# Tracked bomb disposal robot

**Who needs it and why**
- Police and army disposal teams must look at, move and treat suspect packages without sending a person.
- A team buys one or two, with its own choice of tools and cameras, and may add others later.

**Volume and cost**
- 60 a year, each built to order.
- Build cost: up to $25,000.

**Size and mass**
- Stows in a vehicle bay 900 mm long, 700 mm wide and 700 mm high, without its tools.
- 86 kg with batteries, for a lift by four people.

**Handling**
- Holds an object and aims a tool at it at the same time.
- Gripper: 8 kg at full stretch, 200 N of grip, 220 mm of opening.
- Reaches 1,400 mm high, and the floor 300 mm clear of the robot.
- Tool head: two tools, 5 kg together, turning through at least 240 degrees.

**Driving**
- 6 km/h on level ground.
- Stairs with 175 mm risers and 250 mm treads, fully loaded.
- Gets back by itself after losing a track.

**Supply and control**
- 24 V, 2 hours of mixed work; batteries exchanged without tools in 5 minutes.
- Driven by cable or by radio, with video.
- Emergency stops to ISO 13850 on the robot and at the operator. A lost link also stops it.
- Tracks and arms hold their place without power.

**Environment**
- Rain, mud and grit; hosed down after use.

**Interfaces**
- The tools clamp on pairs of 18 mm tubes at 62 mm centres, and each takes 24 V at up to 1.5 A.

# The design

## What the brief asks of the machine

Three load cases set most sizes.

- **Stairs.** 175 on 250 is a slope of 35 degrees. With both payloads the robot weighs 102 kg; I reckon with 108, which leaves 6 for what a customer adds to the rails, so each track needs 108 x 9.81 x sin 35° x 0.117 m / 2 = 36 N m at its wheels.
- **Full stretch.** 8 kg at 1.21 m from the shoulder is 95 N m. The arm's own weight adds about 80.
- **Stowing.** The bay is 900 mm long, yet the gripper must reach 1,400 mm high. The arms have to shorten and fold.

## Layout

| Question | Chosen | Alternative, and why it loses |
|---|---|---|
| What carries the tracks | Six driven pneumatic tyres inside a plain rubber belt | Toothed track on a sprocket and idle rollers: needs separate springing, and losing the track ends the drive |
| Where the tools go | A second arm | On the gripper's arm: 13 kg and two heads ask about 275 N m of a shoulder limited to 260, and it can't aim at what it holds |
| Boom | Telescoping, 540 to 770 mm to the elbow | Fixed 540: reaches only 1,340 mm. Fixed 770: folds to 942 mm overall |
| Elbow | Worm gear | Linear actuator: over the shoulder's 110 degrees its lever already varies between 94 and 35 mm; the claw's elbow needs 200 |
| Battery | Two 12 V 22 Ah lithium iron phosphate blocks, 6.4 kg | Lead: cheaper, but its 12.4 kg bring the robot to 95 kg, 9 over |

The shoulders stand at the front. The booms fold back over the deck, and the claw works over the tail. With 8 kg at full stretch, load and hand tip about the rear axle with 6.6 kg m; the other 83 kg, near the middle, resist with about 24.

Two slotted 40 mm rails run the length of the deck. They carry the arms, and take whatever a customer adds. A further camera also needs a plug on the control board, which has none free yet.

## Driving six wheels

A 24 V, 400 W right-angle gear motor on each side drives the front axle by 06B chain. Two more chains join the other axles, all on 20-tooth sprockets, so every wheel is driven at 1:1. At 157 rpm the belt runs at 1.92 m/s, or 6.9 km/h. A peak of 45 N m pulls the chain with 45 / 0.0304 = 1.48 kN. Downhill the motors feed current back, which a full lithium pack would shut out; its charger therefore stops at 27.6 V, or 3.45 V a cell.

The belt has no drive teeth: tyre friction moves it. It is moulded 16 mm short of the way round the tyres, whose air pulls it tight. Sixteen steel straps a side, with legs beside the tyres, keep it on.

## What each axis needs and gets

| Axis | Needed | Available |
|---|---|---|
| Track, each side | 36 N m on stairs | 24 N m steady, 38 for 5 minutes |
| Shoulder, boom level | 175 N m | 5 kN x 80 mm = 400, held to 260 by the current limit |
| Shoulder, forward limit | 85 N m | 5 kN x 35 mm = 175 |
| Reach, boom level and fully out | 1.9 kN on slider and sleeve x 0.2 friction = 380 N | 440 N |
| Elbows | 43 N m at the claw, about 22 at the tool head | 5 N m x 40 x 0.4 = 80 |
| Claw roll | 8 kg 100 mm off axis: 7.8 N m | 3 N m x 3.6 = 10.8 |
| Grip | 200 N | 8.5 N m x 30 x 0.4 / 2 / 0.21 m = 243 |
| Tool pan, its axis tilted level | 5 kg at 85 mm: 4.2 N m | 3.5 N m x 3 = 10.5 |

**Boom.** The inner tube is 35 x 25 x 2.5. Fully out, about 100 N m bend it at the mouth: 100 / 2.53 cm³ = 40 MPa. The sleeve still holds 102 mm of it. Both arms use this boom.

**Elbows and grip.** One worm serves both elbows and the claw. Its lead angle of 4.2 degrees locks as long as friction stays above about 0.07, so these joints need no brake. The elbow wheels are bought in throated bronze.

**Wrist.** At its current limit the shoulder puts 106 N m on the locked elbow, or 239 N at the fingertips. The front wrist bearing then sees 239 x 444 / 36 = 2.9 kN; a 6005 bears 5.85 kN at rest.

## Making sixty a year

No piece but the track earns a mould. Flat plate, folded sheet and stock sections do most of the work.

| Pieces | Material | Process, and what it asks |
|---|---|---|
| Tub, hoods, brackets, battery tray | 5052-H32 | Laser, folding; end plates have 0.4 mm of play at each wall for the bends' scatter |
| Deck, lids, uprights, boom side plates | 6061-T6 | Laser; pivot seats reamed, threads tapped |
| Arm cheeks, claw and finger plates | 7075-T6 | Laser; cheeks broached square |
| Rails, boom tubes | 6063-T6 | Sawn sections; sliding pieces milled to each measured tube |
| Elbow and wrist housings, grip block | 6061-T6 | Milled; each bearing pair in one bore |
| Spindle, hubs, bearing housings | 6061-T6 | Turned |
| Axles, elbow shafts | C45 | Turned |
| Worms | 42CrMo4 | Turned, thread hardened, journals ground |
| Claw sectors | Phosphor bronze | Hobbed as whole wheels, then cut to outline |
| Roll and pan pinions | 42CrMo4 | Turned, hobbed |
| Sliders, sleeves, chain guides | Acetal | Milled |
| Roll cover, gear guards, battery pole covers | PA12 | Powder printing; walls, bosses and catches in one piece |
| Tracks | Natural rubber on woven carcass | Pressed in a mould |
| Guide straps | Stainless 304 | Laser, folding |

Motors, actuators, lead screws, chains, tyres, rims, bearings, cameras, radio, pendant and energy chains are bought.

## Stopping, and holding still

Both stop buttons and a relay held by the controller's heartbeat lie in one loop. That loop alone feeds the main contactor, the track and roll brakes, and the tracks' gate drivers. A pressed button, a lost link or a hung controller therefore drops the drives and closes the brakes. Actuator screws and worm gears hold the other joints.

## Wires out to the hands

Each arm has one braided harness with a sealed plug at the deck. It loops under the shoulder, runs below the boom, crosses the telescope in an energy chain of 32 mm radius and loops round the elbow. A slip ring feeds the grip motor, so the hand rolls without end.

## Building and mending

1. Close the tub's ends; fit axles, motors and chains, then tray and boards.
2. Build the deck with its rails, screw it down and finish its wiring through the hatch frame.
3. Build booms and elbows on the bench, and hang them between the uprights.
4. Fit hands, harnesses and battery pack.
5. Bolt on the wheels, pull the tracks over the empty tyres and inflate them.

The elbow lids and actuator feet are reamed together with their partners, so spares come as numbered pairs. With the booms raised, the battery lifts out by a strap after four thumb screws and one plug.

## Check against the brief

- **Bay:** met, 865 x 597 x about 600 mm without tools, in 900 x 700 x 700.
- **Mass:** missed. I estimate 89 kg, 3 over; with lead batteries it would be 95. Each lithium block holds 36 high-power cells of 2.5 Ah and 76 g, four in series and nine abreast: 22.5 Ah and 2.7 kg, or about 3.2 with case and protection. At the 2 x 38 = 76 A at which the two drives trip, a cell gives 8.4 A, which this kind bears steadily. The last 3 kg, and what the radio stop and the outside feed weigh, have still to be found in hull and arms.
- **8 kg at full stretch:** lifting is met, with 175 of 260 N m at the shoulder and 43 of 80 at the elbow. Sliding the loaded boom out takes 380 of 440 N while it is level and somewhat more when it is partly raised, and is to be tested; if it sticks, the reach motor needs more torque.
- **Grip:** to be tested at stall, where friction is highest: 243 N if the worm reaches its assumed efficiency of 0.4; 0.33 is enough for 200. Below that, the grip motor must be stronger.
- **Opening:** met at the ends of the fingertips, 251 mm against 220; it narrows to 204 at their inner ends.
- **Height:** met, 328 + 770 + 472 = 1,570 mm against 1,400.
- **Floor:** met, about 370 mm behind the tracks against 300.
- **Hold and aim together:** met by the second arm. With both booms upright and the claw's 116 mm further out, a pan of 27 degrees points the nearer tool at what it holds.
- **Tool head:** met, 5 kg and 270 degrees against 240, with the claw arm kept out of the tools' sweep.
- **Speed:** met, 6.9 km/h against 6.
- **Stairs:** to be tested. Torque leaves 2 N m for losses; if chains and belt take more, the motors need a slower gear, for which the speed leaves room. The first nosing lies 41 mm above the axles, so the lugs must catch it. The 571 mm flat of the track just fails to span two 305 mm steps at every moment, so it will rock; whether it can then tip back with loaded arms must be worked out first.
- **Return without a track:** to be tested; that side still has three driven tyres.
- **Two hours:** to be tested; 22 Ah allow 11 A on average, and lithium loses little at that rate.
- **Battery exchange:** no tools needed, but the folded booms lie over the hatch and must be raised while there is still charge; time to be tested. For a flat pack, a sealed socket outside the hull must let the spare one raise the booms, with a switch that first cuts off the flat one.
- **24 V, cable, radio and video:** 24 V is met by two 12.8 V batteries in series, and the cable by the pendant, though its lead carries no picture. Radio and video are there only at the robot's end; the operator's radio set with its screen isn't in the model yet.
- **Emergency stops, lost link:** provided, but ISO 13850 is missed by radio, where the operator's stop works only through the controller's relay. A safety-rated radio stop must open the loop by contacts of its own, and then be tested; it costs money, weight and room in the hull. That the wired stops reach PL c, the least the standard allows, has still to be worked out.
- **Holding without power:** to be tested with worn-in worms; one that creeps needs a brake on its motor. The track brakes must be specified for the 36 N m of the stairs.
- **Rain, mud, hosing:** to be tested, above all belt slip on muddy tyres.
- **Tool tubes and supply:** met, 18 mm tubes at 62 mm, and two outputs of 24 V and 1.5 A.
- **Cost:** not costed; the parts must be priced against the $25,000 before release. One worm for three joints, one boom for both arms, laser-cut plate and printed covers serve it; the lithium pack, the radio stop, the outside feed and the operator's radio set add to it.

Two more weak spots stay open. The front chain's guide takes up only about 6 mm of wear, against 10 at the rear; then the chain is renewed, unless its hanger gets longer slots. The elbow shafts' squares fit the cheeks so closely that some must be drawn on with the end screw, because more play would show at the fingertips; their tolerances have still to be settled.

## Open points

The model that follows doesn't have these yet, and all four hold up its release:

- the operator's separate stop by radio;
- the outside feed for the booms;
- the saving of the last 3 kg and of what the two additions above weigh, since four people must lift the robot;
- the operator's radio set with its screen.

design.py (build123d, millimetres) builds the pieces and their assembly, and ends with product, the parts list, where each made piece names the folder of its shop programs. Its other words: bodies: what moves as one, the first standing still; joins: how the copies of a body hold; joints: a tree, each at 0 in the pose drawn; stops: copies that meet at the end of a range; loops: pins that close a linkage; couples: gears, screws, belts and cables; rolls: how it runs on the floor; order: each copy with the way it comes from, and how far; show: about six seconds of the product at work; along: threaded on before the wire is fixed; yearly: how many are made in a year; spec: the ratings, loads, sizes and flows of such a product; drives: what moves each axis; tools: tool points with their payload; harnesses: wires and cables with their ends, holds and runs, cut to length; tolerances: datums, sizes and fits that matter, by piece. Part 1 of 5:

FILE: design.py
"""Tracked bomb disposal robot with a telescoping claw arm and a telescoping tool arm."""

from contextlib import contextmanager
from functools import cache
from math import acos, asin, atan2, cos, degrees, hypot, pi, radians, sin, tan

from build123d import *


# ---------------------------------------------------------------- sizes

X, Y, Z = Vector(1, 0, 0), Vector(0, 1, 0), Vector(0, 0, 1)
BASE = (Align.CENTER, Align.CENTER, Align.MIN)
BOTH = (1, -1)


def polar(radius, angle):
    return radius * cos(radians(angle)), radius * sin(radians(angle))


def ring(diameter, count, start=0, at=(0, 0)):
    return [(at[0] + x, at[1] + y) for x, y in (polar(diameter / 2, start + 360 * k / count) for k in range(count))]


def grid(xs, ys):
    return [(x, y) for x in xs for y in ys]


def pair(half, middle=0):
    return middle + half, middle - half


PITCH = {3: 0.5, 4: 0.7, 5: 0.8, 6: 1, 8: 1.25, 12: 1.5, 16: 1.5, 20: 1.5}  # M12 and over: gland threads
CLEAR = {3: 3.4, 4: 4.5, 5: 5.5, 6: 6.6, 8: 9}
EDGE = 0.5  # lead-in chamfer
FLOAT = 0.2  # end float of a pivot, each side
WASHER_T = 1.6  # ISO 7089, M6

# Running gear
CHAIN_PITCH, CHAIN_ROLLER, CHAIN_HEIGHT = 9.525, 6.35, 8.2  # ISO 606 06B-1
CHAIN_PIN, CHAIN_WIDTH, JOINING_LINK = 3.28, 13.5, 3.3  # the joining link stands out so much further, on the side toward the wall
SPROCKET_TEETH, SPROCKET_LENGTH, TOOTH_WIDTH = 20, 25, 5.3
SPROCKET_R = CHAIN_PITCH / 2 / sin(pi / SPROCKET_TEETH)
AXLE_LINKS, MOTOR_LINKS = 30, 20  # chain pitches between the shafts
AXLE_PITCH = AXLE_LINKS * CHAIN_PITCH
WHEELBASE = 2 * AXLE_PITCH
AXLE_XS = {"front": AXLE_PITCH, "middle": 0, "rear": -AXLE_PITCH}
TYRE_WIDTH, BEAD_D, RIM_D, RIM_WIDTH, WHEEL_PCD = 70, 100, 122, 48, 64
BELT_R, BELT_T, BELT_WIDTH, TRACK_Y = 113, 8, 76, 255
TYRE_R = BELT_R + 2.5  # free, at 2.5 bar: the belt is 16 short of the way round the tyres, whose air pulls it to about 500 N
CARCASS_R, CARCASS_T, CARCASS_WIDTH = BELT_R + 2.8, 2.5, 70  # 400 N/mm: the peak pull of 385 N stretches it by 0.2 %
LUGS, LUG_HEIGHT, LUG_FOOT, LUG_TOP = 32, 13, 28, 18
STRAP_T, STRAP_WIDTH, STRAP_SPAN, STRAP_LEG, STRAP_R, STRAP_HOLE = 3, 18, 78, 44, 4, 26
AXLE_Z = BELT_R + BELT_T + LUG_HEIGHT
KEY, KEY_DEPTH, KEY_TOP = 6, 3.5, 12.8  # DIN 6885 on a 20 mm shaft
SHORT_KEY, LONG_KEY = 20, 32
ELBOW_KEY, ELBOW_KEY_TURNS = 40, (0, 180)  # the bronze wheel's two keyways bear 62 MPa at the shoulder's peak, 100 at its actuators' full force
MOTOR_SHAFT, SHAFT_FLAT = 8, 3  # the small gear motors' shafts, and their flats from the axis
KEYED_SHAFT, MOTOR_KEY, MOTOR_KEY_LENGTH, MOTOR_KEY_DEPTH, MOTOR_KEY_TOP = 9, 3, 20, 1.8, 5.9  # the worms' motors have a key to DIN 6885 in place of a flat
MOTOR_KEYSEAT = Plane((KEYED_SHAFT / 2 - MOTOR_KEY_DEPTH, 0, 15), x_dir=Z, z_dir=X)  # its floor, from the motor's face

# Hull
HULL_HALF, HULL_SIDE, HULL_BOTTOM, HULL_TOP = 340, 185, 70, 199.5
SHEET, BEND_R, FLANGE = 4, 5, 32
FLOOR = HULL_BOTTOM + SHEET
END_X, END_T = 324, 10
END_PLAY = 0.4  # to each wall, and twice that to the flanges: room for the bends' scatter and the coat; sealant fills it, and sets before the walls' screws are tightened
END_MID = END_X + END_T / 2
GASKET, SQUEEZED = 2, 1.5
SPONGE, SPONGE_SQUEEZED = 3, 2  # closed-cell EPDM, 50 kPa: 480 N shut the hatch
DECK_Z = HULL_TOP + SQUEEZED
DECK_TOP = DECK_Z + SHEET
END_SIDE_ZS, END_FLOOR_YS, END_TOP_YS = (100, 170), (-140, -50, 50, 140), (-70, 0, 70)
FLANGE_SCREWS = grid(range(-300, 301, 75), pair(165))
DECK_SCREWS = FLANGE_SCREWS + grid(pair(END_MID), END_TOP_YS)
CORNER, CORNER_T, CORNERS = 32, 6, grid([-321], pair(166.5))
RAIL, RAIL_Y, RAIL_HALF, SLOT_LIP = 40, 130, 337, 4.5  # 40 x 40 profile, slot 8
RAIL_Z, RAIL_TOP = DECK_TOP + RAIL / 2, DECK_TOP + RAIL
RAIL_SCREW_XS = (-295, -140, 10, 110, 240, 295)  # no head stands over the front chain's guide
BUMPER_XS = (-302, -18)
SKID_XS, SKID_Z, SKID_T = pair(AXLE_PITCH / 2), AXLE_Z, 8
SKID_SCREWS = grid(pair(8), pair(11))
SPARE_SCREWS = [(x, -HULL_SIDE, 180) for x in (168, 181)]  # they shut the holes for an accessory in the near wall
EYES = grid(pair(135), [140])
PANEL_Z, PANEL_T, PANEL_SCREWS, LAMP_Y = 160, 6, grid(pair(68), pair(20)), 42
BREATHER = (45, 183)
KEY_SWITCH_Z, FRONT_GLAND_Z, FRONT_GLAND_YS = 150, 183, (-28, -55)
STOP_X = 176  # on the deck between the arms, struck from above
PARKING_X = 224  # the bridging plug waits here while the pendant is in use

# Hatch
BAY_REAR, BAY_FRONT, BAY_SIDE, COAMING, COAMING_HEIGHT = -272, -10, 107, 12, 35
BAY_MID, BAY_LENGTH, BAY_INSIDE = (BAY_REAR + BAY_FRONT) / 2, BAY_FRONT - BAY_REAR, BAY_SIDE - COAMING
COAMING_Y = BAY_SIDE - COAMING / 2
COAMING_XS = (BAY_REAR + COAMING / 2, BAY_FRONT - COAMING / 2)
SIDE_BAR_SCREW_XS, END_BAR_SCREW_YS = (-225, -140, -50), pair(85)
HATCH_FRONT, HATCH_T = -68, 4
WELL_FRONT = HATCH_FRONT - COAMING
HATCH_SCREWS, LID_SCREWS = grid((-255, -90), pair(COAMING_Y)), grid((-60, -20), pair(COAMING_Y))
LID_Z = DECK_TOP + COAMING_HEIGHT + SPONGE_SQUEEZED
HATCH_Z = LID_Z + SHEET + SPONGE_SQUEEZED
HANDLE_AT, HANDLE_HOLES = (-195, 45), grid(pair(36), [0])
ARM_SOCKET_Y, ARM_SOCKET_Z = 62, DECK_TOP + COAMING_HEIGHT / 2
BAY_VENTS = grid(pair(60), [24])  # they let the bay breathe under the hatch; the pack is charged outside the hull
SOCKET_X, POST_X, POST_HEIGHT, POST_GLAND_X, POST_CAMERA_X, SHELF_T = 128, 305, 148, 262, 70, 6

# Inside the hull
BATTERY, BATTERY_X, TRAY_T, TRAY_HEIGHT = (167, 181, 76), -175, 2, 48
PACK_TOP = FLOOR + TRAY_T + 2 * BATTERY[2]
PAD, PAD_X, WEBBING, WEBBING_T, PACK_SOCKET_AT = (50, 100, 22), -224, 38, 1.2, (-126, -16)
BRIDGE, BRIDGE_NOSE, BREAKER_SCREWS = 11, 30, pair(50)  # the strip of deck ahead of the battery pack
STOP_BAR, STOP_BAR_LENGTH, STOP_BAR_Y, STOP_BAR_SCREWS = 10, 110, 97, pair(45)
TRAY_HALF = 85  # its walls end 17 short of the rear chains' pins
POLE_ROOM, POLE_COVER, POLE_ROOF, LUG_SLOT = 8, (12, 10), 1.5, (6.5, 10, 1.8)  # a cover's margin round the poles and its height; a lug's slot from its pole, its width and its sill
FUSE_FRAME, CATCH, CATCH_Z, CATCH_HALF = (9.8, 5), 0.7, 2.2, 6
MOTOR_X, MOTOR_FACE_Y, MOTOR_BOLTS = AXLE_PITCH - MOTOR_LINKS * CHAIN_PITCH, 92, grid(pair(35), pair(35))
BRACKET_HALF, BRACKET_BOLTS = 46, grid(pair(20), (28, 52))
JACK, JACK_X, JACK_Y, JACK_Z, JACK_SCREWS = (12, 30, 20), MOTOR_X + BRACKET_HALF + 14, MOTOR_FACE_Y + SHEET / 2, 14, pair(9)
BOARD_T, LOW_POST, HIGH_POST = 1.6, 8, 60
DRIVE_BOARD, DRIVE_BOARD_AT, DRIVE_BOARD_HOLES = (114, 82), (-16, 47), grid((-31, 52), pair(36))
CONTROL_BOARD, CONTROL_BOARD_X = (98, 180), -4
BOARD_POSTS = [(DRIVE_BOARD_AT[0] + x, s * DRIVE_BOARD_AT[1] + y) for s in BOTH for x, y in DRIVE_BOARD_HOLES]
DRIVE_BOARD_Z = FLOOR + LOW_POST
HEAT_BLOCK, GAP_PAD = (25, 50, 5.6), 3  # the board squeezes the pad by 0.6, a fifth; 0.3 to 0.9 at the limits of block, pad and posts
PAD_HOLES = grid(pair(16.5), [0])  # a post close on each side keeps the board from bowing over the pad
PAD_POSTS = [(DRIVE_BOARD_AT[0] + x, s * DRIVE_BOARD_AT[1] + y) for s in BOTH for x, y in PAD_HOLES]
CONTROL_BOARD_Z = DRIVE_BOARD_Z + BOARD_T + HIGH_POST
RADIO_X, RADIO_SCREWS = 225, pair(35)
CONTACTOR_SCREWS = pair(27)

# Axle units, measured outward from the hull's side
HOUSING_D, HOUSING_PCD = 52, 66
INNER_BEARING, OUTER_BEARING, BEARING_WIDTH = -24, 13, 12
SHOULDER = OUTER_BEARING + BEARING_WIDTH
COLLAR_LENGTH = 5
OUTER_ROW = INNER_BEARING - COLLAR_LENGTH - SPROCKET_LENGTH
INNER_ROW = OUTER_ROW - SPROCKET_LENGTH
WHEEL_AT, HUB_START, HUB_END = TRACK_Y - HULL_SIDE, 39, 87
AXLE_KEYS = [(INNER_ROW + 13, SHORT_KEY), (OUTER_ROW + 13, SHORT_KEY), ((HUB_START + HUB_END) / 2, LONG_KEY)]

# Tensioners: a guide on a slotted hanger lifts the lower run of the rear chain, and the upper run of the front one
TAKE_UP = 38  # takes up 10 mm of the rear chain, a wear of 1.8 % between the sprockets; a cranked link then takes out a pitch
TENSIONER_ROWS = {"front": OUTER_ROW, "rear": INNER_ROW}
TENSIONER_POST, HANGER_T, HANGER_AT, HANGER_SCREWS = (45, 40), 6, 20, grid(pair(16), [12])  # the hanger stands so far outside its row
GUIDE, GUIDE_CROWN, GUIDE_DROP = (36, 20, 23), 30, 11  # its screws lie so far under its crown
GUIDE_TOP, GUIDE_SCREWS = -SPROCKET_R - CHAIN_HEIGHT / 2, grid(pair(9), [-GUIDE_DROP])
FRONT_LIFT = CHAIN_HEIGHT + 2 * GUIDE_DROP  # what the slots leave to the front guide, which lies inside its chain; that chain is renewed when they run out

# Booms: x along the boom from its pivot, y toward the energy chain, z across
PIVOT_X, PIVOT_Z = 322, 328
OUTER, OUTER_WALL, INNER, INNER_WALL = (50, 40), 5, (35, 25), 2.5  # drawn tube, EN 754-8
TUBE_PLAY = 0.3  # slider, sleeve and tang are milled to keep their play in each measured length of tube
PLATE_T, PLATE_R, PLATE_END, UPRIGHT_T = 8, 27, 430, 10
BOOM_HALF = OUTER[1] / 2 + PLATE_T
UPRIGHT_W = BOOM_HALF + 1 + FLOAT
ARM_Y = RAIL_Y + RAIL / 2 - UPRIGHT_W
UPRIGHT_BOLT_XS = range(212, 315, 34)  # the outer ones carry 1.9 kN at rated load, and friction holds 4.8
STUB_D, STUB_PCD = 16, 24
MAST_SCREWS = grid([-30], (13, -19, -32))  # in the outer uprights, where the camera mast's bracket goes
LEVER, FOOT_X, FOOT_Z, FOOT_SCREWS, PIN_D = (81, 47), 28, 259, pair(17), 12
FOOT_SEAT, FOOT_CHAMFER = -3, 2.5
FOOT_DOWELS = [(s * 22.5, s * 7.5) for s in BOTH]  # take the actuators' 5 kN along the rail
ACTUATOR_W, EYE_WIDTH, CLOSED, STROKE = 54, 20, 238, 150  # the end switches are set to the boom's limits, 240 and 387 between the eyes
PISTON = (44, 56)
TAIL_BACK, TAIL_FRONT, OUTER_END, MOUTH = -20, 30, 376, 394
REACH = 230
SLIDER_BACK, INNER_START, SLIDER_SCREW_XS = 34, 62, (74, 86)
TAIL_SCREWS, TUBE_SCREW_XS, PEG_X, PUCK_X = grid([18], pair(17)), (60, 130, 200, 270, 350), 385, 438
WORM_MOTOR_HOLES, WORM_MOTOR_T = grid(pair(15), pair(14)), 36
SCREW_D, NUT_D, NUT_SCREWS, NUT_SEAT, LEAD_SET_SCREW, TAIL_SEAT = 16, 21, pair(14.5), 23, 5, 19
BOOM_CLIP_XS, TOP_CLIP_X, TAIL_CLIP = (95, 190, 285), 290, (42, -11.5)
CARRIER, CARRIER_R, CARRIER_FIXED, CARRIER_BEND, CARRIER_TONGUE = (15, 32), 32, 256, 128, 18
CARRIER_SCREWS, CARRIER_PIN, CARRIER_LINK = pair(11), 6, 20
HOOD_BACK, HOOD_T, HOOD_LOW, HOOD_TOP, HOOD_CLIP_X, GROMMET_AT = 344, 2, 29, 98, 368, (395, 80)
GROMMET_HOLE = 12
CHAIN_BRACKET_HOLES = [(HOOD_BACK + CARRIER_TONGUE / 2, HOOD_TOP, z) for z in CARRIER_SCREWS]
ELBOW = 540

# Worm sets: one worm for both elbows and the claw, shut in and packed with molybdenum grease
# The elbows run under load: their wheels are throated bronze ones from stock, which touch the worm along a line
# The claw's sectors are throated bronze too: 51 N m on each gives 355 MPa on the flanks, which bear 425, and 53 MPa at the roots
MODULE, WORM_D, WORM_HALF, BACKLASH = 2, 27, 16, 0.15
WHEEL_TEETH, WHEEL_FACE, SECTOR_TEETH, SECTOR_FACE = 40, 20, 30, 16
HOB_R, SECTOR_D, SECTOR_THROAT = WORM_D / 2 + 1.25 * MODULE, 66, 11  # the hob has the worm's size; beyond the throat's width the gaps run straight out
LEAD_ANGLE = degrees(asin(MODULE / WORM_D))
WORM_LEAD = pi * MODULE / cos(radians(LEAD_ANGLE))
WHEEL_R, SECTOR_R = (WORM_LEAD * teeth / (2 * pi) for teeth in (WHEEL_TEETH, SECTOR_TEETH))
CENTRES, GRIP_CENTRES = WHEEL_R + WORM_D / 2, SECTOR_R + WORM_D / 2
WORM_BACK, WORM_FRONT, WORM_RELIEF, WORM_SET_SCREW = -42, 31, 1.5, -27
WORM_SEAT, WORM_BEARING, SHIM = 32, 9, 0.5  # the shim is picked at assembly, to leave the pair of bearings 0 to 0.02 of end play
WORM_CAP_D, WORM_CAP_T, WORM_CAP_SPOT, WORM_CAP_AT = 28, 4, 30, WORM_FRONT + WORM_RELIEF  # shuts the way by which an anvil backs the elbow's front bearing
ADAPTER_T, ADAPTER_SCREWS, PLANETARY_PCD, PLANETARY_LENGTH = 8, grid(pair(17.5), pair(17.5)), 35, 105
CAVITY_R, CAVITY_HALF, BOX_R, BOX_TOP = 45, 22, 49, 76
TANG_END, TANG_BOLTS, INNER_END = -96, (-62, -76), ELBOW - BOX_R - 5
TANG_HALF = (INNER[1] - TUBE_PLAY) / 2 - INNER_WALL
BOX_SCREWS, BOX_DOWELS = [(-42, -42), (37, 33), (22, 69.5), (-16, 69.5)], [(-30, -42.5), (4, 70)]
SQUARE, CHEEK_T, CHEEK_W = 14, 8, BOOM_HALF + 0.5

# Wrist and claw, measured along the hand from the elbow
HAND_RISE, WRIST_BACK, WRIST_FRONT, WRIST_HEIGHT = 112, -12, 42, 56
WRIST_SCREWS, CHEEK_SCREWS = grid(pair(21), pair(21)), grid((6, 24), pair(21))
THIN_BEARING, THIN_SPACER, CIRCLIP_ROOM = 7, 30, 35  # a DIN 471 ring for 25 spreads to 34.2
WRIST_SEAT, WRIST_BEARING, WRIST_SPACER, WRIST_SHOULDER = 47, 12, 24, 41  # 6005, 5.85 kN at rest: the shoulder's peak puts 2.9 kN on the front one, its actuators' full force 4.7
WRIST_SEAT_END = WRIST_FRONT - 2 * WRIST_BEARING - WRIST_SPACER
SLEEVE_D, SLEEVE_COLLAR = 31, 4  # between the inner rings; its collar keeps it near the axis, inside the spacer, until the spindle is in
ROLL_SEAL = (50, 58, 4)
ROLL_TEETH, ROLL_PINION, ROLL_MODULE, ROLL_GEAR_AT, ROLL_FACE = 72, 20, 1, 47, 8
ROLL_CENTRES = ROLL_MODULE * (ROLL_TEETH + ROLL_PINION) / 2
CASE_FRONT, ROLL_PLATE_T, COVER_FRONT = 63, 6, 170
CASE_SCREWS, COVER_SCREWS = grid([-37], pair(22)) + grid([36], pair(27)), grid([21], pair(28)) + [(35, 0)]
ROLL_MOTOR_PCD, ROLL_GEAR_PCD, GRIP_PCD = 30, 38, 50
FINGER_PIVOT = 235
SPINDLE_END = FINGER_PIVOT + WORM_BACK - ADAPTER_T
MOTOR_POCKET, SPINDLE_BORE = (43, 116), 14
GRIP_BLOCK, CLAW_PLATE_T, CLAW_PLATE_SCREWS = (42, 38), 5, grid(pair(15), pair(17))
FINGER_CLIP = GRIP_BLOCK[1] / 2 + CLAW_PLATE_T + 0.1
FINGER_T, FINGER_WIDTH, FINGER_KNEE, FINGER_END, FINGER_HUB = 5, 15, (39, 40), 164, 20
FINGER_BOLT, TIP_BOLTS, TIP_END, TIP_FACE = polar(23, 45), (FINGER_END - 20, FINGER_END), 224, 15.5
TIP_LENGTH, VEE_WIDTH, VEE_DEPTH = 44, 36, 6  # the vee seats round work up to 114 across
SECTOR_TURN = {"left": 180 / SECTOR_TEETH, "right": 0}  # the worm's two sides lie half a pitch apart
HAND_CAMERA, HAND_CAMERA_PAD, CAMERA_HOLES = 134, 27, pair(28)

# Tool head, measured from the elbow
PAN_X, PLATFORM_Z, PLATFORM_T, TUBE_Z = 100, 104, 10, 228
PAN_TEETH, PAN_PINION, PAN_MODULE, PAN_FACE = 60, 20, 1.5, 10
PAN_CENTRES = PAN_MODULE * (PAN_TEETH + PAN_PINION) / 2
PLATFORM_SCREW_XS, GUARD_SCREWS = (52, 90, 128), [(-36, 43), (36, 43), (-37, -56)]
TURNTABLE_GAP, TURNTABLE_HEIGHT, CROSS_T, PAN_CAP_T = 2, 47, 8, 2
POST_SLEEVE_D, POST_SLEEVE_COLLAR = 28, 31  # between the inner rings of the turntable's bearings; its collar keeps it near the axis until the post is in
CROSS_Z = PLATFORM_Z + PLATFORM_T + TURNTABLE_GAP + TURNTABLE_HEIGHT
HOLDER_X, HOLDER_Y, HOLDER, TUBE_PITCH, HOLDER_SCREWS = 85, 59, (88, 40), 62, pair(34)
HOLDER_HEIGHT = TUBE_Z - CROSS_Z - CROSS_T
CAP_TOP, CAP_SCREWS = 17, pair(10)  # 16 thick between the tubes: 136 MPa with 5 kN in each screw
TUBE_D, TUBE_LENGTH, TUBE_START, TURNTABLE_PCD = 18, 190, 58, 46
LIGHT_X, LIGHT_HOLES, HEAD_CAMERA_X, NOSE_X, LEAD_HOLE_X = 118, pair(9), 114, 145, 46
TERMINAL_BOX, TERMINAL_BOX_SCREWS = (30, 40, 18), grid([0], pair(24))  # under the near holder

# Antennas
ANTENNA_X, ANTENNAS, ANTENNA_SCREWS = 425, [(-196, 262), (-182, 290)], grid([332], (256, 280))

# Cable clips: the place of each screw
DECK_CLIP_X, DECK_CLIP_Y, RAIL_CLIP_X = 92, 74, 185
STUCK_HEIGHT = 4.5
FLOOR_CLIPS = {"floor front": (-22, -122, 90), "wall front": (-85, -167, 0), "wall rear": (-220, -167, 0), "floor rear": (-AXLE_PITCH, -114, 90)}  # along the wall; the harness crosses under the chain at its sprockets
CLAW_CLIP, TOOL_CLIP, CROSS_CLIP = (10, 66), (24, 40), (-36, 10)

BOOM_ANGLE, BOOM_LIMITS = {"claw": 90, "tool": 142}, (72, 182)
EXTENDED = {"claw": 0, "tool": 48}
HEAD_ANGLE, HEAD_LIMITS = {"claw": 86, "tool": 142}, {"claw": (-35, 165), "tool": (75, 181)}  # the claw stows under 560 mm, some 15 degrees short of flat
ROLL_ANGLE, PAN_ANGLE, PAN_LIMITS, GRIP_RANGE = 43, -60, (-90, 180), (-15, 17.5)
ARM_SIDE = {"claw": 1, "tool": -1}

# End stops: each axis homes on one at low current, and then keeps clear of both by counting its motor's pulses
STOP_GAP, STOP_PLAY = 0.03, 0.02  # the hardened pins are set with retaining compound
ELBOW_STOP_D, ELBOW_STOP_R, STOP_LUG_HALF, STOP_LUG_R, STOP_LUG_TOP = 8, 28, 8, 22, -WHEEL_FACE / 2 - 0.5  # pins in the wheel, a lug in the housing
ELBOW_STOP_TURN = degrees(asin((STOP_LUG_HALF + ELBOW_STOP_D / 2 + STOP_GAP) / ELBOW_STOP_R))
ELBOW_STOPS = {arm: [polar(ELBOW_STOP_R, s * ELBOW_STOP_TURN - 90 - limit) for s, limit in zip(BOTH, limits)] for arm, limits in HEAD_LIMITS.items()}
ELBOW_STOP_LENGTH = 28
GRIP_STOP_D, GRIP_STOP_LENGTH, GRIP_STOP_R, GRIP_STOP_AT = 8, 50, 18.5, 225  # a pin between the claw plates, through a slot in each sector
SECTOR_HUB_R, SECTOR_RIM_R = 12.5, 26.5
GRIP_STOP = Vector(polar(GRIP_STOP_R, GRIP_STOP_AT))
GRIP_STOPS = grid([GRIP_STOP.X], pair(GRIP_CENTRES + GRIP_STOP.Y))
PAN_STOP_R, PAN_STOP_OUT, PAN_GEAR_AT = 35, 4.6, 3  # a dowel under the turntable, two in the platform
PAN_STOPS = [polar(PAN_STOP_R, 180 + limit - 2 * s * degrees(asin((2 + STOP_GAP) / PAN_STOP_R))) for s, limit in zip(BOTH, PAN_LIMITS)]

# Turned pieces: where each starts on its axis, then (diameter, up to) outside and inside; grooves (diameter, from, width)
TURNED = {
    "bearing_housing": dict(start=INNER_BEARING - 3, outside=[(HOUSING_D, 0), (80, 10), (HOUSING_D, 36)], inside=[(36, INNER_BEARING), (42, 36)], grooves=[(44.5, SHOULDER, 1.85)]),
    "axle": dict(start=INNER_ROW + 0.5, outside=[(19.98, INNER_BEARING - 1), (20, SHOULDER), (25, HUB_START), (19.98, HUB_END - 0.5)]),
    "outer_spacer": dict(start=0, outside=[(41.8, SPROCKET_LENGTH)], inside=[(36, SPROCKET_LENGTH)]),
    "inner_spacer": dict(start=0, outside=[(26, SPROCKET_LENGTH)], inside=[(20.2, SPROCKET_LENGTH)]),
    "axle_collar": dict(start=0, outside=[(26, COLLAR_LENGTH)], inside=[(20.2, COLLAR_LENGTH)]),
    "hub": dict(start=HUB_START, outside=[(36, WHEEL_AT - 14), (80, WHEEL_AT - 2), (35.9, HUB_END)], inside=[(20, HUB_END)]),
    "camera_post": dict(start=0, outside=[(28, POST_HEIGHT)]),
    "pivot_stub": dict(start=-(UPRIGHT_T + PLATE_T + 0.7), outside=[(STUB_D - 0.04, 0), (32, 3)]),
    "actuator_pin": dict(start=-67.5, outside=[(PIN_D - 0.05, 67.5)], grooves=[(11.5, -65.3, 1.1), (11.5, 64.2, 1.1)]),
    "pin_spacer": dict(start=0, outside=[(18, 15.8)], inside=[(12.2, 15.8)]),
    "wear_puck": dict(start=0, outside=[(24, (OUTER[1] - INNER[1]) / 2 - FLOAT)]),
    "worm": dict(start=WORM_BACK + 1, outside=[(15, WORM_BACK + SHIM + WORM_BEARING), (19, -WORM_HALF), (WORM_D + 2 * MODULE, WORM_HALF), (19, WORM_FRONT - WORM_BEARING), (15, WORM_FRONT)]),
    "sector": dict(start=-18.8, outside=[(FINGER_HUB - 0.03, -SECTOR_FACE / 2), (SECTOR_D, SECTOR_FACE / 2), (FINGER_HUB - 0.03, 18.8)], inside=[(10, 18.8)]),
    "elbow_shaft": dict(start=-36, outside=[(19.95, 36)]),
    "thin_spacer": dict(start=0, outside=[(36.8, THIN_SPACER)], inside=[(32, THIN_SPACER)]),
    "post_sleeve": dict(start=0, outside=[(POST_SLEEVE_D, (THIN_SPACER - SLEEVE_COLLAR) / 2), (POST_SLEEVE_COLLAR, (THIN_SPACER + SLEEVE_COLLAR) / 2), (POST_SLEEVE_D, THIN_SPACER)], inside=[(25.2, THIN_SPACER)]),
    "wrist_spacer": dict(start=0, outside=[(WRIST_SEAT - 0.2, WRIST_SPACER)], inside=[(WRIST_SHOULDER, WRIST_SPACER)]),
    "spindle_sleeve": dict(start=0, outside=[(SLEEVE_D, (WRIST_SPACER - SLEEVE_COLLAR) / 2), (WRIST_SHOULDER - 1, (WRIST_SPACER + SLEEVE_COLLAR) / 2), (SLEEVE_D, WRIST_SPACER)], inside=[(25.2, WRIST_SPACER)]),
    "spindle": dict(start=WRIST_SEAT_END - 4, outside=[(25, WRIST_FRONT), (27.9, ROLL_GEAR_AT + ROLL_FACE), (50, SPINDLE_END - 13), (58, SPINDLE_END)], grooves=[(23.9, WRIST_SEAT_END - 1.3, 1.3)]),
    "roll_gear": dict(start=0, outside=[(ROLL_MODULE * (ROLL_TEETH + 2), ROLL_FACE)], inside=[(28, ROLL_FACE)]),
    "roll_pinion": dict(start=0, outside=[(ROLL_MODULE * (ROLL_PINION + 2), ROLL_FACE), (16, 15)]),
    "finger_pin": dict(start=-27, outside=[(9.95, 27)], grooves=[(9.6, -FINGER_CLIP - 1.1, 1.1), (9.6, FINGER_CLIP, 1.1)]),
    "finger_spacer": dict(start=0, outside=[(11, SECTOR_FACE)], inside=[(5.5, SECTOR_FACE)]),
    "pan_post": dict(start=-9, outside=[(15.98, 0), (28, 5), (25, 52.5)], grooves=[(23.9, 49, 1.3)]),
    "turntable": dict(start=0, outside=[(55, PAN_GEAR_AT), (PAN_MODULE * (PAN_TEETH + 2), PAN_FACE), (55, TURNTABLE_HEIGHT)], inside=[(33, 3), (37, TURNTABLE_HEIGHT)]),
    "pan_pinion": dict(start=0, outside=[(PAN_MODULE * (PAN_PINION + 2), PAN_FACE), (20, 18)]),
}

# ---------------------------------------------------------------- features


def level(points, z):
    return [(x, y, z) for x, y in points]


def mouths(points, along):
    return Locations(*[Plane(origin=p, z_dir=along) for p in points])


def drill(d, points, along, depth):
    with mouths(points, along):
        Cylinder(d / 2, depth, align=BASE, mode=Mode.SUBTRACT)


def drill_blind(d, points, along, depth):
    """A hole that ends in the drill's point."""
    drill(d, points, along, depth)
    with mouths([Vector(p) + along * depth for p in points], along):
        Cone(d / 2, 0, 0.3 * d, align=BASE, mode=Mode.SUBTRACT)


def lead_in(d, points, along):
    with mouths(points, along):
        Cone(d / 2 + EDGE, d / 2, EDGE, align=BASE, mode=Mode.SUBTRACT)


def bore(d, point, along, depth):
    """A seat with its lead-in."""
    drill(d, [point], along, depth)
    lead_in(d, [point], along)


def tap(d, points, along, depth):
    """A blind thread, drilled three pitches deeper."""
    drill(d, points, along, depth)
    drill_blind(d - PITCH[d], points, along, depth + 3 * PITCH[d])


def countersink(d, points, along, depth):
    """A clearance hole with the seat of an ISO 10642 head."""
    drill(CLEAR[d], points, along, depth)
    with mouths(points, along):
        Cone(1.12 * d, 0.5 * d, 0.62 * d, align=BASE, mode=Mode.SUBTRACT)


def pierce(d, points):
    with Locations(*points):
        Circle(d / 2, mode=Mode.SUBTRACT)


def discs(d, points):
    with Locations(*points):
        Circle(d / 2)


def patch(x0, x1, y0, y1, radius=0, mode=Mode.ADD):
    with Locations(((x0 + x1) / 2, (y0 + y1) / 2)):
        if radius:
            RectangleRounded(abs(x1 - x0), abs(y1 - y0), radius, mode=mode)
        else:
            Rectangle(abs(x1 - x0), abs(y1 - y0), mode=mode)


def block(x0, x1, y0, y1, z0, z1, mode=Mode.ADD):
    with Locations(((x0 + x1) / 2, (y0 + y1) / 2, (z0 + z1) / 2)):
        Box(abs(x1 - x0), abs(y1 - y0), abs(z1 - z0), mode=mode)


def rod(d, start, along, length):
    with mouths([start], along):
        Cylinder(d / 2, length, align=BASE)


def outline(*circles, mode=Mode.ADD):
    """The face inside a band that runs anticlockwise round circles (x, y, radius). Radius 0 is a corner, a negative one an inside curve."""
    spans = []
    for (x0, y0, r0), (x1, y1, r1) in zip(circles, circles[1:] + circles[:1]):
        heading = atan2(y1 - y0, x1 - x0) - asin((r1 - r0) / hypot(x1 - x0, y1 - y0))
        out = Vector(sin(heading), -cos(heading))
        spans.append((Vector(x0, y0) + out * r0, Vector(x1, y1) + out * r1, r1))
    edges = []
    for (start, end, radius), following in zip(spans, spans[1:] + spans[:1]):
        edges.append(Edge.make_line(start, end))
        if radius:
            edges.append(Edge.make_tangent_arc(end, end - start, following[0]))
    add(Face(Wire(edges)), mode=mode)


def stepped(start, steps, side):
    """(radius, z) along a stepped outside (side 1) or bore (side -1), with a lead-in on each edge that stands out."""
    points, z = [], start
    for k, (d, end) in enumerate(steps):
        r = d / 2
        first = k == 0 or side * (d - steps[k - 1][0]) > 4 * EDGE
        last = k == len(steps) - 1 or side * (d - steps[k + 1][0]) > 4 * EDGE
        points += [(r - side * EDGE, z), (r, z + EDGE)] if first else [(r, z)]
        points += [(r, end - EDGE), (r - side * EDGE, end)] if last else [(r, end)]
        z = end
    return points


def spin(section, mode=Mode.ADD):
    """Revolves a half section of (radius, z) about z."""
    revolve(Face(Wire.make_polygon([(r, 0, z) for r, z in section])), Axis.Z, mode=mode)


def turn(start, outside, inside=(), grooves=()):
    lining = stepped(start, inside, -1) if inside else [(0, start), (0, outside[-1][1])]
    spin(stepped(start, outside, 1) + lining[::-1])
    for d, z, width in grooves:
        skin = next(size for size, end in outside if end > z)
        mouth = d / 2 + (2 if skin - d < 3 else -2)
        spin([(d / 2, z), (mouth, z), (mouth, z + width), (d / 2, z + width)], Mode.SUBTRACT)


def tooth_gap(module, teeth, helix, lift=0):
    """One gap between involute teeth of 20 degrees, centred on +x, with the hob lifted so far out of its full depth."""
    pitch_r = module * teeth / 2 / cos(radians(helix))
    pressure = atan2(tan(radians(20)), cos(radians(helix)))
    base_r, root_r, tip_r = pitch_r * cos(pressure), pitch_r - 1.25 * module + lift, pitch_r + 1.1 * module + lift

    def flank(r, side):
        roll = acos(min(base_r / r, 1))
        half = pi / 2 / teeth + (BACKLASH / 2 - lift * tan(pressure)) / pitch_r + (tan(roll) - roll) - (tan(pressure) - pressure)
        return Vector(*polar(r, side * degrees(half)))

    low = root_r if helix else max(base_r, root_r)
    edges = [Edge.make_three_point_arc(flank(low, s), flank((low + tip_r) / 2, s), flank(tip_r, s)) for s in BOTH]
    edges += [Edge.make_line(flank(root_r, s), flank(low, s)) for s in BOTH if low > root_r]
    edges += [Edge.make_line(flank(root_r, 1), flank(root_r, -1)), Edge.make_three_point_arc(flank(tip_r, 1), (tip_r + 0.2, 0), flank(tip_r, -1))]
    return Face(Wire(edges))


def hob(module, teeth, z0, z1):
    """Cuts spur teeth; one points along +x."""
    gap = Solid.extrude(Pos(0, 0, z0 - 0.1) * tooth_gap(module, teeth, 0), Z * (z1 - z0 + 0.2))
    with PolarLocations(0, teeth, 180 / teeth):
        add(gap, mode=Mode.SUBTRACT)


def hob_lift(z):
    """How much shallower a worm wheel's gap is so far from the middle of its face."""
    return HOB_R * (1 - cos(asin(z / HOB_R)))


def throated_teeth(teeth, pitch_r, face, throat):
    """A worm wheel's hollow rim, and right-handed gaps that wrap round the worm over the throat's width; one tooth points along +x."""
    twist = degrees(tan(radians(LEAD_ANGLE)) / pitch_r)
    Torus(pitch_r + MODULE + HOB_R, HOB_R, mode=Mode.SUBTRACT)
    levels = sorted({*(throat * k / 6 for k in range(-3, 4)), *pair(face / 2 + 0.1)})
    gap = Solid.make_loft([Pos(0, 0, z) * Rot(0, 0, twist * z) * tooth_gap(MODULE, teeth, LEAD_ANGLE, hob_lift(min(abs(z), throat / 2))).outer_wire() for z in levels], ruled=True)
    with PolarLocations(0, teeth, 180 / teeth):
        add(gap, mode=Mode.SUBTRACT)


def keyseat(z, length, turned=0):
    """A closed keyway in a 20 mm shaft, turned so far from its +x side."""
    with BuildSketch(Plane((10 - KEY_DEPTH, 0, z), x_dir=Z, z_dir=X), mode=Mode.PRIVATE) as seat:
        SlotOverall(length, KEY)
    extrude(Rot(0, 0, turned) * seat.sketch, KEY, mode=Mode.SUBTRACT)


def keyway(z0, z1):
    block(0, KEY_TOP, *pair(KEY / 2), z0, z1, Mode.SUBTRACT)


def d_bore(length):
    """Broached to a gear motor's shaft: the flat carries the torque, at 165 MPa for 5.6 N m, and the set screw only keeps the pinion in its place."""
    with BuildSketch(mode=Mode.PRIVATE) as hole:
        Circle(MOTOR_SHAFT / 2)
        patch(SHAFT_FLAT + 0.02, MOTOR_SHAFT, *pair(MOTOR_SHAFT), mode=Mode.SUBTRACT)
    extrude(hole.sketch, length, mode=Mode.SUBTRACT)
    for z, along in ((0, Z), (length, -Z)):
        with mouths([(0, 0, z)], along):
            Cone(MOTOR_SHAFT / 2 + EDGE, 0, MOTOR_SHAFT / 2 + EDGE, align=BASE, mode=Mode.SUBTRACT)


def track_place(share):
    """The place on the belt's inner face at this share of the way round, with y pointing outward."""
    wrap = pi * (BELT_R + BELT_T / 2)
    half, s = divmod(share * 2 * (WHEELBASE + wrap) + WHEELBASE / 2, WHEELBASE + wrap)
    along, turned = min(s, WHEELBASE) - WHEELBASE / 2, 180 * max(s - WHEELBASE, 0) / wrap
    return Rot(0, 0, 180 * half) * Pos(along, 0) * Rot(0, 0, -turned) * Pos(0, BELT_R)


LUG_PLACES = [track_place((k + 0.5) / LUGS) for k in range(LUGS)]
STRAP_PLACES = [track_place(k / LUGS) for k in range(0, LUGS, 2)]


def clip_offset(bundle):
    """From a cable clip's screw to the middle of its loop."""
    return bundle / 2 + 7


TRUNK_BUNDLE, ARM_BUNDLE, HEAD_BUNDLE, PAN_BUNDLE, THIN_BUNDLE, THIN_CABLE, THICK_CABLE = 11, 9, 8, 7, 4, 4, 6  # clip sizes
CAMERA_CABLE, RADIO_CABLE, COAX = 4, 5, 2.8
PTFE_WIRES = {22: (1.15, 0.34), 24: (1, 0.21), 26: (0.87, 0.13)}  # by AWG: across, mm2
LAYS = {2: ("twisted pair", 2), 4: ("star quad", 2.42), 6: ("twisted six", 3)}  # by the number of wires: its name, and its width in wires


# ---------------------------------------------------------------- hull


def make_tub():
    with BuildPart() as tub:
        with BuildSketch(Plane.YZ):
            patch(*pair(HULL_SIDE), HULL_BOTTOM, HULL_TOP, BEND_R + SHEET)
            patch(*pair(HULL_SIDE - SHEET), FLOOR, HULL_TOP - SHEET, BEND_R, Mode.SUBTRACT)
            patch(*pair(HULL_SIDE - FLANGE), AXLE_Z, HULL_TOP + 1, mode=Mode.SUBTRACT)
        extrude(amount=HULL_HALF, both=True)
        with BuildSketch(Plane.XZ):
            discs(HOUSING_D + 0.3, grid(AXLE_XS.values(), [AXLE_Z]))
            discs(CLEAR[6], [p for x in AXLE_XS.values() for p in ring(HOUSING_PCD, 4, 45, (x, AXLE_Z))])
            discs(CLEAR[5], [(x + dx, SKID_Z + dz) for x in SKID_XS for dx, dz in SKID_SCREWS])
            discs(CLEAR[5], grid(pair(END_MID), END_SIDE_ZS))
        extrude(amount=HULL_SIDE, both=True, mode=Mode.SUBTRACT)
        with BuildSketch(Plane.XY.offset(HULL_BOTTOM)):
            discs(CLEAR[5], grid(pair(END_MID), END_FLOOR_YS))
            discs(CLEAR[4], grid([BATTERY_X + x for x in STOP_BAR_SCREWS], pair(STOP_BAR_Y)))
            discs(CLEAR[6], [(MOTOR_X + x, s * (MOTOR_FACE_Y + y)) for s in BOTH for x, y in BRACKET_BOLTS])
            discs(CLEAR[5], [(JACK_X, s * JACK_Y + y) for s in BOTH for y in JACK_SCREWS])
            discs(CLEAR[3], BOARD_POSTS + PAD_POSTS)
            discs(CLEAR[4], [(RADIO_X + x, 0) for x in RADIO_SCREWS])
        extrude(amount=SHEET, mode=Mode.SUBTRACT)
        drill(4, level(FLANGE_SCREWS + CORNERS, HULL_TOP), -Z, SHEET)
        drill(CLEAR[4], SPARE_SCREWS, Y, SHEET)
    return tub.part


def end_plate():
    """The plate that closes one end of the tub, with its edges tapped; y is the height above the floor."""
    with BuildSketch(mode=Mode.PRIVATE) as shape:
        patch(*pair(HULL_SIDE - SHEET - END_PLAY), FLOOR, HULL_TOP - SHEET - 2 * END_PLAY, BEND_R + 0.5)
        patch(*pair(HULL_SIDE - FLANGE - 2 * END_PLAY), AXLE_Z, HULL_TOP)
    extrude(shape.sketch, END_T)
    for s in BOTH:
        tap(5, [(s * (HULL_SIDE - SHEET - END_PLAY), z, END_T / 2) for z in END_SIDE_ZS], -s * X, 10)
    tap(5, [(y, FLOOR, END_T / 2) for y in END_FLOOR_YS], Y, 10)
    tap(4, [(y, HULL_TOP, END_T / 2) for y in END_TOP_YS], -Y, 8)


def make_front_plate():
    with BuildPart() as plate:
        end_plate()
        drill(20, [(0, KEY_SWITCH_Z, 0)], Z, END_T)
        drill(12, level(grid(FRONT_GLAND_YS, [FRONT_GLAND_Z]) + [BREATHER], 0), Z, END_T)
    return plate.part


def make_rear_plate():
    with BuildPart() as plate:
        end_plate()
        with BuildSketch():
            patch(*pair(LAMP_Y + 15), *pair(15, PANEL_Z), 8)
            discs(4, [(x, PANEL_Z + y) for x, y in PANEL_SCREWS])
            discs(8, EYES)
        extrude(amount=END_T, mode=Mode.SUBTRACT)
    return plate.part


def make_camera_panel():
    with BuildPart() as panel:
        with BuildSketch():
            RectangleRounded(154, 58, 8)
            pierce(20, grid((-LAMP_Y, 0, LAMP_Y), [0]))
            pierce(CLEAR[4], PANEL_SCREWS)
        extrude(amount=PANEL_T)
    return panel.part


def bay_frame(front=BAY_FRONT):
    patch(BAY_REAR, front, *pair(BAY_SIDE), 2)
    patch(BAY_REAR + COAMING, front - COAMING, *pair(BAY_INSIDE), 2, Mode.SUBTRACT)


def make_deck():
    with BuildPart() as deck:
        with BuildSketch():
            patch(*pair(HULL_HALF), *pair(HULL_SIDE - 2), 5)
            patch(BAY_REAR + COAMING, WELL_FRONT, *pair(BAY_INSIDE), 2, Mode.SUBTRACT)
            patch(WELL_FRONT + BRIDGE, BAY_FRONT - COAMING, *pair(BAY_INSIDE), 2, Mode.SUBTRACT)
            patch(BATTERY_X + BATTERY[0] / 2 + 1, WELL_FRONT + BRIDGE, *pair(BRIDGE_NOSE), 3)  # stops the upper battery
            pierce(CLEAR[4], DECK_SCREWS + CORNERS + grid([WELL_FRONT + BRIDGE / 2], BREAKER_SCREWS))
            pierce(CLEAR[6], grid(RAIL_SCREW_XS, pair(RAIL_Y)))
            pierce(CLEAR[5], grid(SIDE_BAR_SCREW_XS, pair(COAMING_Y)) + grid(COAMING_XS, END_BAR_SCREW_YS))
            pierce(4, grid([DECK_CLIP_X], pair(DECK_CLIP_Y)))
            pierce(CLEAR[8], [(POST_X, 0)])
            pierce(16, [(SOCKET_X, 0), (PARKING_X, 0)])
            pierce(20, [(STOP_X, 0)])
            pierce(12, [(POST_GLAND_X, 0)])
        extrude(amount=SHEET)
    return deck.part


def make_deck_gasket():
    with BuildPart() as gasket:
        with BuildSketch():
            patch(*pair(END_X + END_T + 1), *pair(HULL_SIDE - BEND_R - SHEET), 3)
            patch(*pair(END_X - 1), *pair(HULL_SIDE - FLANGE), 3, Mode.SUBTRACT)
            pierce(CLEAR[4], DECK_SCREWS + CORNERS)
        extrude(amount=GASKET)
    return gasket.part


def make_coaming_side():
    with BuildPart() as bar:
        Box(BAY_LENGTH, COAMING, COAMING_HEIGHT, align=BASE)
        tap(5, [(x - BAY_MID, 0, 0) for x in SIDE_BAR_SCREW_XS], Z, 10)
        tap(4, [(x - BAY_MID, 0, COAMING_HEIGHT) for x, y in HATCH_SCREWS + LID_SCREWS if y > 0], -Z, 12)
    return bar.part


def coaming_end():
    Box(COAMING, 2 * BAY_INSIDE, COAMING_HEIGHT, align=BASE)
    tap(5, [(0, y, 0) for y in END_BAR_SCREW_YS], Z, 10)


def make_coaming_rear():
    with BuildPart() as bar:
        coaming_end()
        drill(12, [(-COAMING / 2, y, z) for y, z in BAY_VENTS], X, COAMING)
    return bar.part


def make_coaming_front():
    with BuildPart() as bar:
        coaming_end()
        drill(20, [(COAMING / 2, y, COAMING_HEIGHT / 2) for y in pair(ARM_SOCKET_Y)], -X, COAMING)
        tap(4, [(-COAMING / 2, y, COAMING_HEIGHT / 2) for y in CONTACTOR_SCREWS], X, 7.5)
    return bar.part


def make_lid_gasket():
    with BuildPart() as gasket:
        with BuildSketch():
            bay_frame()
            pierce(CLEAR[4], HATCH_SCREWS + LID_SCREWS)
        extrude(amount=SPONGE)
    return gasket.part


def make_lid():
    with BuildPart() as lid:
        with BuildSketch():
            patch(BAY_REAR, BAY_FRONT, *pair(BAY_SIDE), 2)
            patch(BAY_REAR + COAMING, WELL_FRONT, *pair(BAY_INSIDE), 2, Mode.SUBTRACT)
            pierce(CLEAR[4], HATCH_SCREWS + LID_SCREWS)
        extrude(amount=SHEET)
    return lid.part

def make_hatch_gasket():
    with BuildPart() as gasket:
        with BuildSketch():
            bay_frame(HATCH_FRONT)
            pierce(CLEAR[4], HATCH_SCREWS)
        extrude(amount=SPONGE)
    return gasket.part


def make_hatch():
    with BuildPart() as hatch:
        with BuildSketch():
            patch(BAY_REAR, HATCH_FRONT, *pair(BAY_SIDE), 2)
            pierce(CLEAR[4], HATCH_SCREWS)
            pierce(3, [(HANDLE_AT[0] + x, HANDLE_AT[1] + y) for x, y in HANDLE_HOLES])
        extrude(amount=HATCH_T)
    return hatch.part


def make_battery_pad():
    with BuildPart() as pad:
        with BuildSketch():
            RectangleRounded(*PAD[:2], 5)
        extrude(amount=PAD[2])
    return pad.part


def make_battery_tray():
    half = BATTERY[0] / 2 + TRAY_T
    with BuildPart() as tray:
        with BuildSketch(Plane.XZ):
            patch(*pair(half + TRAY_T), 0, 300, 2 * TRAY_T)
            patch(*pair(half), TRAY_T, 298, TRAY_T, Mode.SUBTRACT)
            patch(*pair(half + 5), TRAY_HEIGHT, 305, mode=Mode.SUBTRACT)
        extrude(amount=TRAY_HALF, both=True)
        block(*pair(STOP_BAR_LENGTH / 2), *pair(STOP_BAR_Y + STOP_BAR / 2 - 0.5), 0, TRAY_T)  # tabs under the stops
        block(*pair(WEBBING / 2 + 3), *pair(BATTERY[1] / 2 + 2), 0, TRAY_T, Mode.SUBTRACT)  # the pack's strap lies here
        drill(CLEAR[4], level(grid(STOP_BAR_SCREWS, pair(STOP_BAR_Y)), 0), Z, TRAY_T)
    return tray.part


def make_battery_stop():
    with BuildPart() as bar:
        Box(STOP_BAR_LENGTH, STOP_BAR, 15, align=BASE)
        tap(4, level(grid(STOP_BAR_SCREWS, [0]), 0), Z, 8)
    return bar.part


def round_poles(margin):
    with BuildSketch(mode=Mode.PRIVATE) as shape:
        patch(-margin, FUSE_PITCH + margin, *pair(margin), margin - 6)
    return shape.sketch


def pole_cover(room):
    """Over two poles of the pack, one above the other; its chamfer leads it past the edges of lid and deck."""
    margin, height = POLE_COVER
    shell = extrude(round_poles(margin), height)
    chamfer(shell.edges().group_by(Axis.Z)[-1], (margin - room) / 2)
    extrude(round_poles(room), height - POLE_ROOF, mode=Mode.SUBTRACT)


def make_fuse_frame():
    margin, height = FUSE_FRAME
    bead = [(margin, CATCH_Z), (margin + CATCH, CATCH_Z), (margin + CATCH, height - 2), (margin, height)]
    with BuildPart() as frame:
        extrude(round_poles(margin), height)
        with BuildSketch(Plane.YZ.offset(FUSE_PITCH / 2)):
            Polygon(*bead, *[(-y, z) for y, z in bead[::-1]], align=None)
        extrude(amount=CATCH_HALF + 1, both=True)
        extrude(round_poles(POLE_ROOM), height, mode=Mode.SUBTRACT)
    return frame.part


def make_fuse_cover():  # its long walls spring 0.5 over the frame's ledges, and are prised off them for a change of fuse
    room = FUSE_FRAME[0] + CATCH + 0.1
    barb = [(room, 0), (room, CATCH_Z - 0.1), (room - 0.6, CATCH_Z - 0.1), (room - 0.6, 1.2)]
    with BuildPart() as cover:
        pole_cover(room)
        with BuildSketch(Plane.YZ.offset(FUSE_PITCH / 2)):
            Polygon(*barb, align=None)
            mirror(about=Plane.YZ)
        extrude(amount=CATCH_HALF, both=True)
    return cover.part


def make_lead_cover():  # the lugs' sleeved barrels fill its slots
    start, width, sill = LUG_SLOT
    with BuildPart() as cover:
        pole_cover(POLE_ROOM)
        with BuildSketch(Plane.XY.offset(sill)), Locations(Rot(0, 0, 45), Pos(FUSE_PITCH, 0)):
            patch(start, 3 * start, *pair(width / 2))
        extrude(amount=POLE_COVER[1], mode=Mode.SUBTRACT)
    return cover.part


def make_heat_block():
    with BuildPart() as bar:
        Box(*HEAT_BLOCK, align=BASE)
    return bar.part


def make_motor_bracket():
    with BuildPart() as bracket:
        with BuildSketch(Plane.YZ):
            patch(0, 200, 0, 200, BEND_R + SHEET)
            patch(SHEET, 210, SHEET, 210, BEND_R, Mode.SUBTRACT)
            patch(-1, 60, -1, 108, mode=Mode.INTERSECT)
        extrude(amount=BRACKET_HALF, both=True)
        drill(40.3, [(0, 0, AXLE_Z - FLOOR)], Y, SHEET)
        drill(CLEAR[6], [(x, 0, AXLE_Z - FLOOR + z) for x, z in MOTOR_BOLTS], Y, SHEET)
        with BuildSketch():  # slots to tension the chain
            with Locations(*BRACKET_BOLTS):
                SlotCenterToCenter(6, CLEAR[6])
        extrude(amount=SHEET, mode=Mode.SUBTRACT)
    return bracket.part


def make_jack_block():  # its screw pushes the motor bracket back against the chain's pull
    with BuildPart() as jack:
        Box(*JACK, align=BASE)
        tap(5, level(grid([0], JACK_SCREWS), 0), Z, 10)
        drill(6, [(JACK[0] / 2, 0, JACK_Z)], -X, JACK[0])
    return jack.part


def make_skid():
    with BuildPart() as skid:
        with BuildSketch():
            outline((-31, -68, 4), (31, -68, 4), (27, -20, -10), (13, 17, 4), (-13, 17, 4), (-27, -20, -10))
            pierce(CLEAR[5], SKID_SCREWS)
        extrude(amount=SKID_T)
    return skid.part


def tensioner_post(end):
    length = -(TENSIONER_ROWS[end] + HANGER_AT + HANGER_T + SHEET)
    Box(*TENSIONER_POST, length, align=BASE)
    tap(5, level(SKID_SCREWS, 0), Z, 15)
    tap(6, level(HANGER_SCREWS, length), -Z, 14)


def make_front_tensioner_post():
    with BuildPart() as post:
        tensioner_post("front")
    return post.part


def make_rear_tensioner_post():
    with BuildPart() as post:
        tensioner_post("rear")
    return post.part


def make_tensioner_hanger():  # fully raised, the peak pull of 1480 N presses it down with 760 N; its two screws hold 2 kN
    (x, y), low = HANGER_SCREWS[0], GUIDE_TOP - GUIDE[1]
    half = [(GUIDE[0] / 2 - 3, low + 3, 3), (x, y - TAKE_UP, 9.5), (x, y, 9.5)]
    with BuildPart() as hanger:
        with BuildSketch():
            outline(*half, *[(-x, y, r) for x, y, r in half[::-1]])
            with Locations(*grid(pair(x), [y - TAKE_UP / 2])):
                SlotCenterToCenter(TAKE_UP, CLEAR[6], 90, mode=Mode.SUBTRACT)
        extrude(amount=HANGER_T)
        countersink(5, [(x, GUIDE_TOP + y, HANGER_T) for x, y in GUIDE_SCREWS], -Z, HANGER_T)
    return hanger.part


def make_chain_guide():  # the link plates slide over its crown, which is its origin
    with BuildPart() as guide:
        with BuildSketch():
            patch(*pair(GUIDE[0] / 2), *pair(GUIDE[1]), 3)
            with Locations((0, -GUIDE_CROWN)):
                Circle(GUIDE_CROWN, mode=Mode.INTERSECT)
        extrude(amount=GUIDE[2])
        tap(5, level(GUIDE_SCREWS, 0), Z, 16)
    return guide.part


def rail_section():
    """Outline and voids of the slotted profile."""
    slot = [(4.1, 20), (4.1, 20 - SLOT_LIP), (10, 20 - SLOT_LIP), (10, 13), (4.8, 7.8)]
    corner = [(17 + x, 17 + y) for x, y in (polar(3, a) for a in range(0, 91, 15))]
    quarter = corner + slot + [(-x, y) for x, y in slot[::-1]]
    void = [(12.5, 12.5), (17.5, 12.5), (17.5, 17.5), (12.5, 17.5)]
    turns = [(1, 0), (0, 1), (-1, 0), (0, -1)]
    return [(x * c - y * s, x * s + y * c) for c, s in turns for x, y in quarter], [[(x * c - y * s, x * s + y * c) for x, y in void] for c, s in turns]


def make_rail():
    edge, voids = rail_section()
    with BuildPart() as rail:
        with BuildSketch(Plane.YZ):
            Polygon(*edge, align=None)
            for void in voids:
                Polygon(*void, align=None, mode=Mode.SUBTRACT)
            pierce(8 - PITCH[8], [(0, 0)])
        extrude(amount=RAIL_HALF, both=True)
        for s in BOTH:
            drill(8, [(s * RAIL_HALF, 0, 0)], -s * X, 16)
        drill(8.2, [(x, -RAIL / 2, 0) for x in UPRIGHT_BOLT_XS], Y, RAIL)
        drill(4, [(FOOT_X + x, y, RAIL / 2) for x, y in FOOT_DOWELS], -Z, SLOT_LIP)
    return rail.part


def make_rail_cap():
    with BuildPart() as cap:
        with BuildSketch():
            RectangleRounded(RAIL - 1, RAIL - 1, 3)
            pierce(CLEAR[8], [(0, 0)])
        extrude(amount=3)
    return cap.part


def make_corner_guard():
    with BuildPart() as guard:
        with BuildSketch():
            RectangleRounded(CORNER, CORNER, 3)
            pierce(CLEAR[4], [(0, 0)])
        extrude(amount=CORNER_T)
    return guard.part


def make_camera_post():
    with BuildPart() as post:
        turn(**TURNED["camera_post"])
        tap(8, [(0, 0, 0)], Z, 16)
        tap(8, [(0, 0, POST_HEIGHT)], -Z, 16)
    return post.part


def make_camera_shelf():
    with BuildPart() as shelf:
        with BuildSketch():
            outline((0, 0, 15), (92, 0, 15))
            pierce(CLEAR[8], [(0, 0)])
            pierce(3, grid([POST_CAMERA_X + x for x in CAMERA_HOLES], [0]))
        extrude(amount=SHELF_T)
    return shelf.part


def make_antenna_bracket():
    """Its origin is the outer corner of the bend; z is the height above the floor."""
    inner = -(ARM_Y + UPRIGHT_W + UPRIGHT_T)
    with BuildPart() as bracket:
        with BuildSketch(Plane.XY.offset(246)):
            patch(-200, 0, -200, 0, BEND_R + SHEET)
            patch(-210, -SHEET, -210, -SHEET, BEND_R, Mode.SUBTRACT)
            patch(-108, 1, -50, 1, mode=Mode.INTERSECT)
        extrude(amount=56)
        drill(CLEAR[5], [(x - ANTENNA_X - SHEET, 0, z) for x, z in ANTENNA_SCREWS], -Y, SHEET)
        drill(CLEAR[8], [(0, y - inner, z) for y, z in ANTENNAS], -X, SHEET)
    return bracket.part


# ---------------------------------------------------------------- running gear


def make_bearing_housing():
    with BuildPart() as housing:
        turn(**TURNED["bearing_housing"])
        drill(6, level(ring(HOUSING_PCD, 4, 45), 0), Z, 10)
    return housing.part


def make_axle():
    with BuildPart() as axle:
        turn(**TURNED["axle"])
        tap(8, [(0, 0, INNER_ROW + 0.5)], Z, 16)
        tap(8, [(0, 0, HUB_END - 0.5)], -Z, 16)
        for z, length in AXLE_KEYS:
            keyseat(z, length)
    return axle.part


def make_outer_spacer():
    with BuildPart() as spacer:
        turn(**TURNED["outer_spacer"])
    return spacer.part


def make_inner_spacer():
    with BuildPart() as spacer:
        turn(**TURNED["inner_spacer"])
    return spacer.part


def make_axle_collar():
    with BuildPart() as collar:
        turn(**TURNED["axle_collar"])
    return collar.part


def make_hub():
    with BuildPart() as hub:
        turn(**TURNED["hub"])
        drill(8, level(ring(WHEEL_PCD, 4), WHEEL_AT - 2), -Z, 12)
        keyway(HUB_START, HUB_END)
    return hub.part


def strap_recesses():
    """The straps lie flush in the belt's inner face."""
    with Locations(*STRAP_PLACES):
        Rectangle(STRAP_WIDTH + 0.6, 2 * STRAP_T, mode=Mode.SUBTRACT)


def track_section():
    with BuildSketch(mode=Mode.PRIVATE) as belt:
        SlotCenterToCenter(WHEELBASE, 2 * (BELT_R + BELT_T))
        with Locations(*LUG_PLACES):
            Polygon((-LUG_FOOT / 2, BELT_T - 1), (LUG_FOOT / 2, BELT_T - 1), (LUG_TOP / 2, BELT_T + LUG_HEIGHT), (-LUG_TOP / 2, BELT_T + LUG_HEIGHT), align=None)
        SlotCenterToCenter(WHEELBASE, 2 * BELT_R, mode=Mode.SUBTRACT)
        strap_recesses()
    return belt.sketch


def carcass_band():
    """It lies on the floors of the straps' recesses, so that their screws clamp it."""
    with BuildPart(mode=Mode.PRIVATE) as band:
        with BuildSketch():
            SlotCenterToCenter(WHEELBASE, 2 * (CARCASS_R + CARCASS_T))
            SlotCenterToCenter(WHEELBASE, 2 * CARCASS_R, mode=Mode.SUBTRACT)
            strap_recesses()
        extrude(amount=CARCASS_WIDTH / 2, both=True)
    return band.part
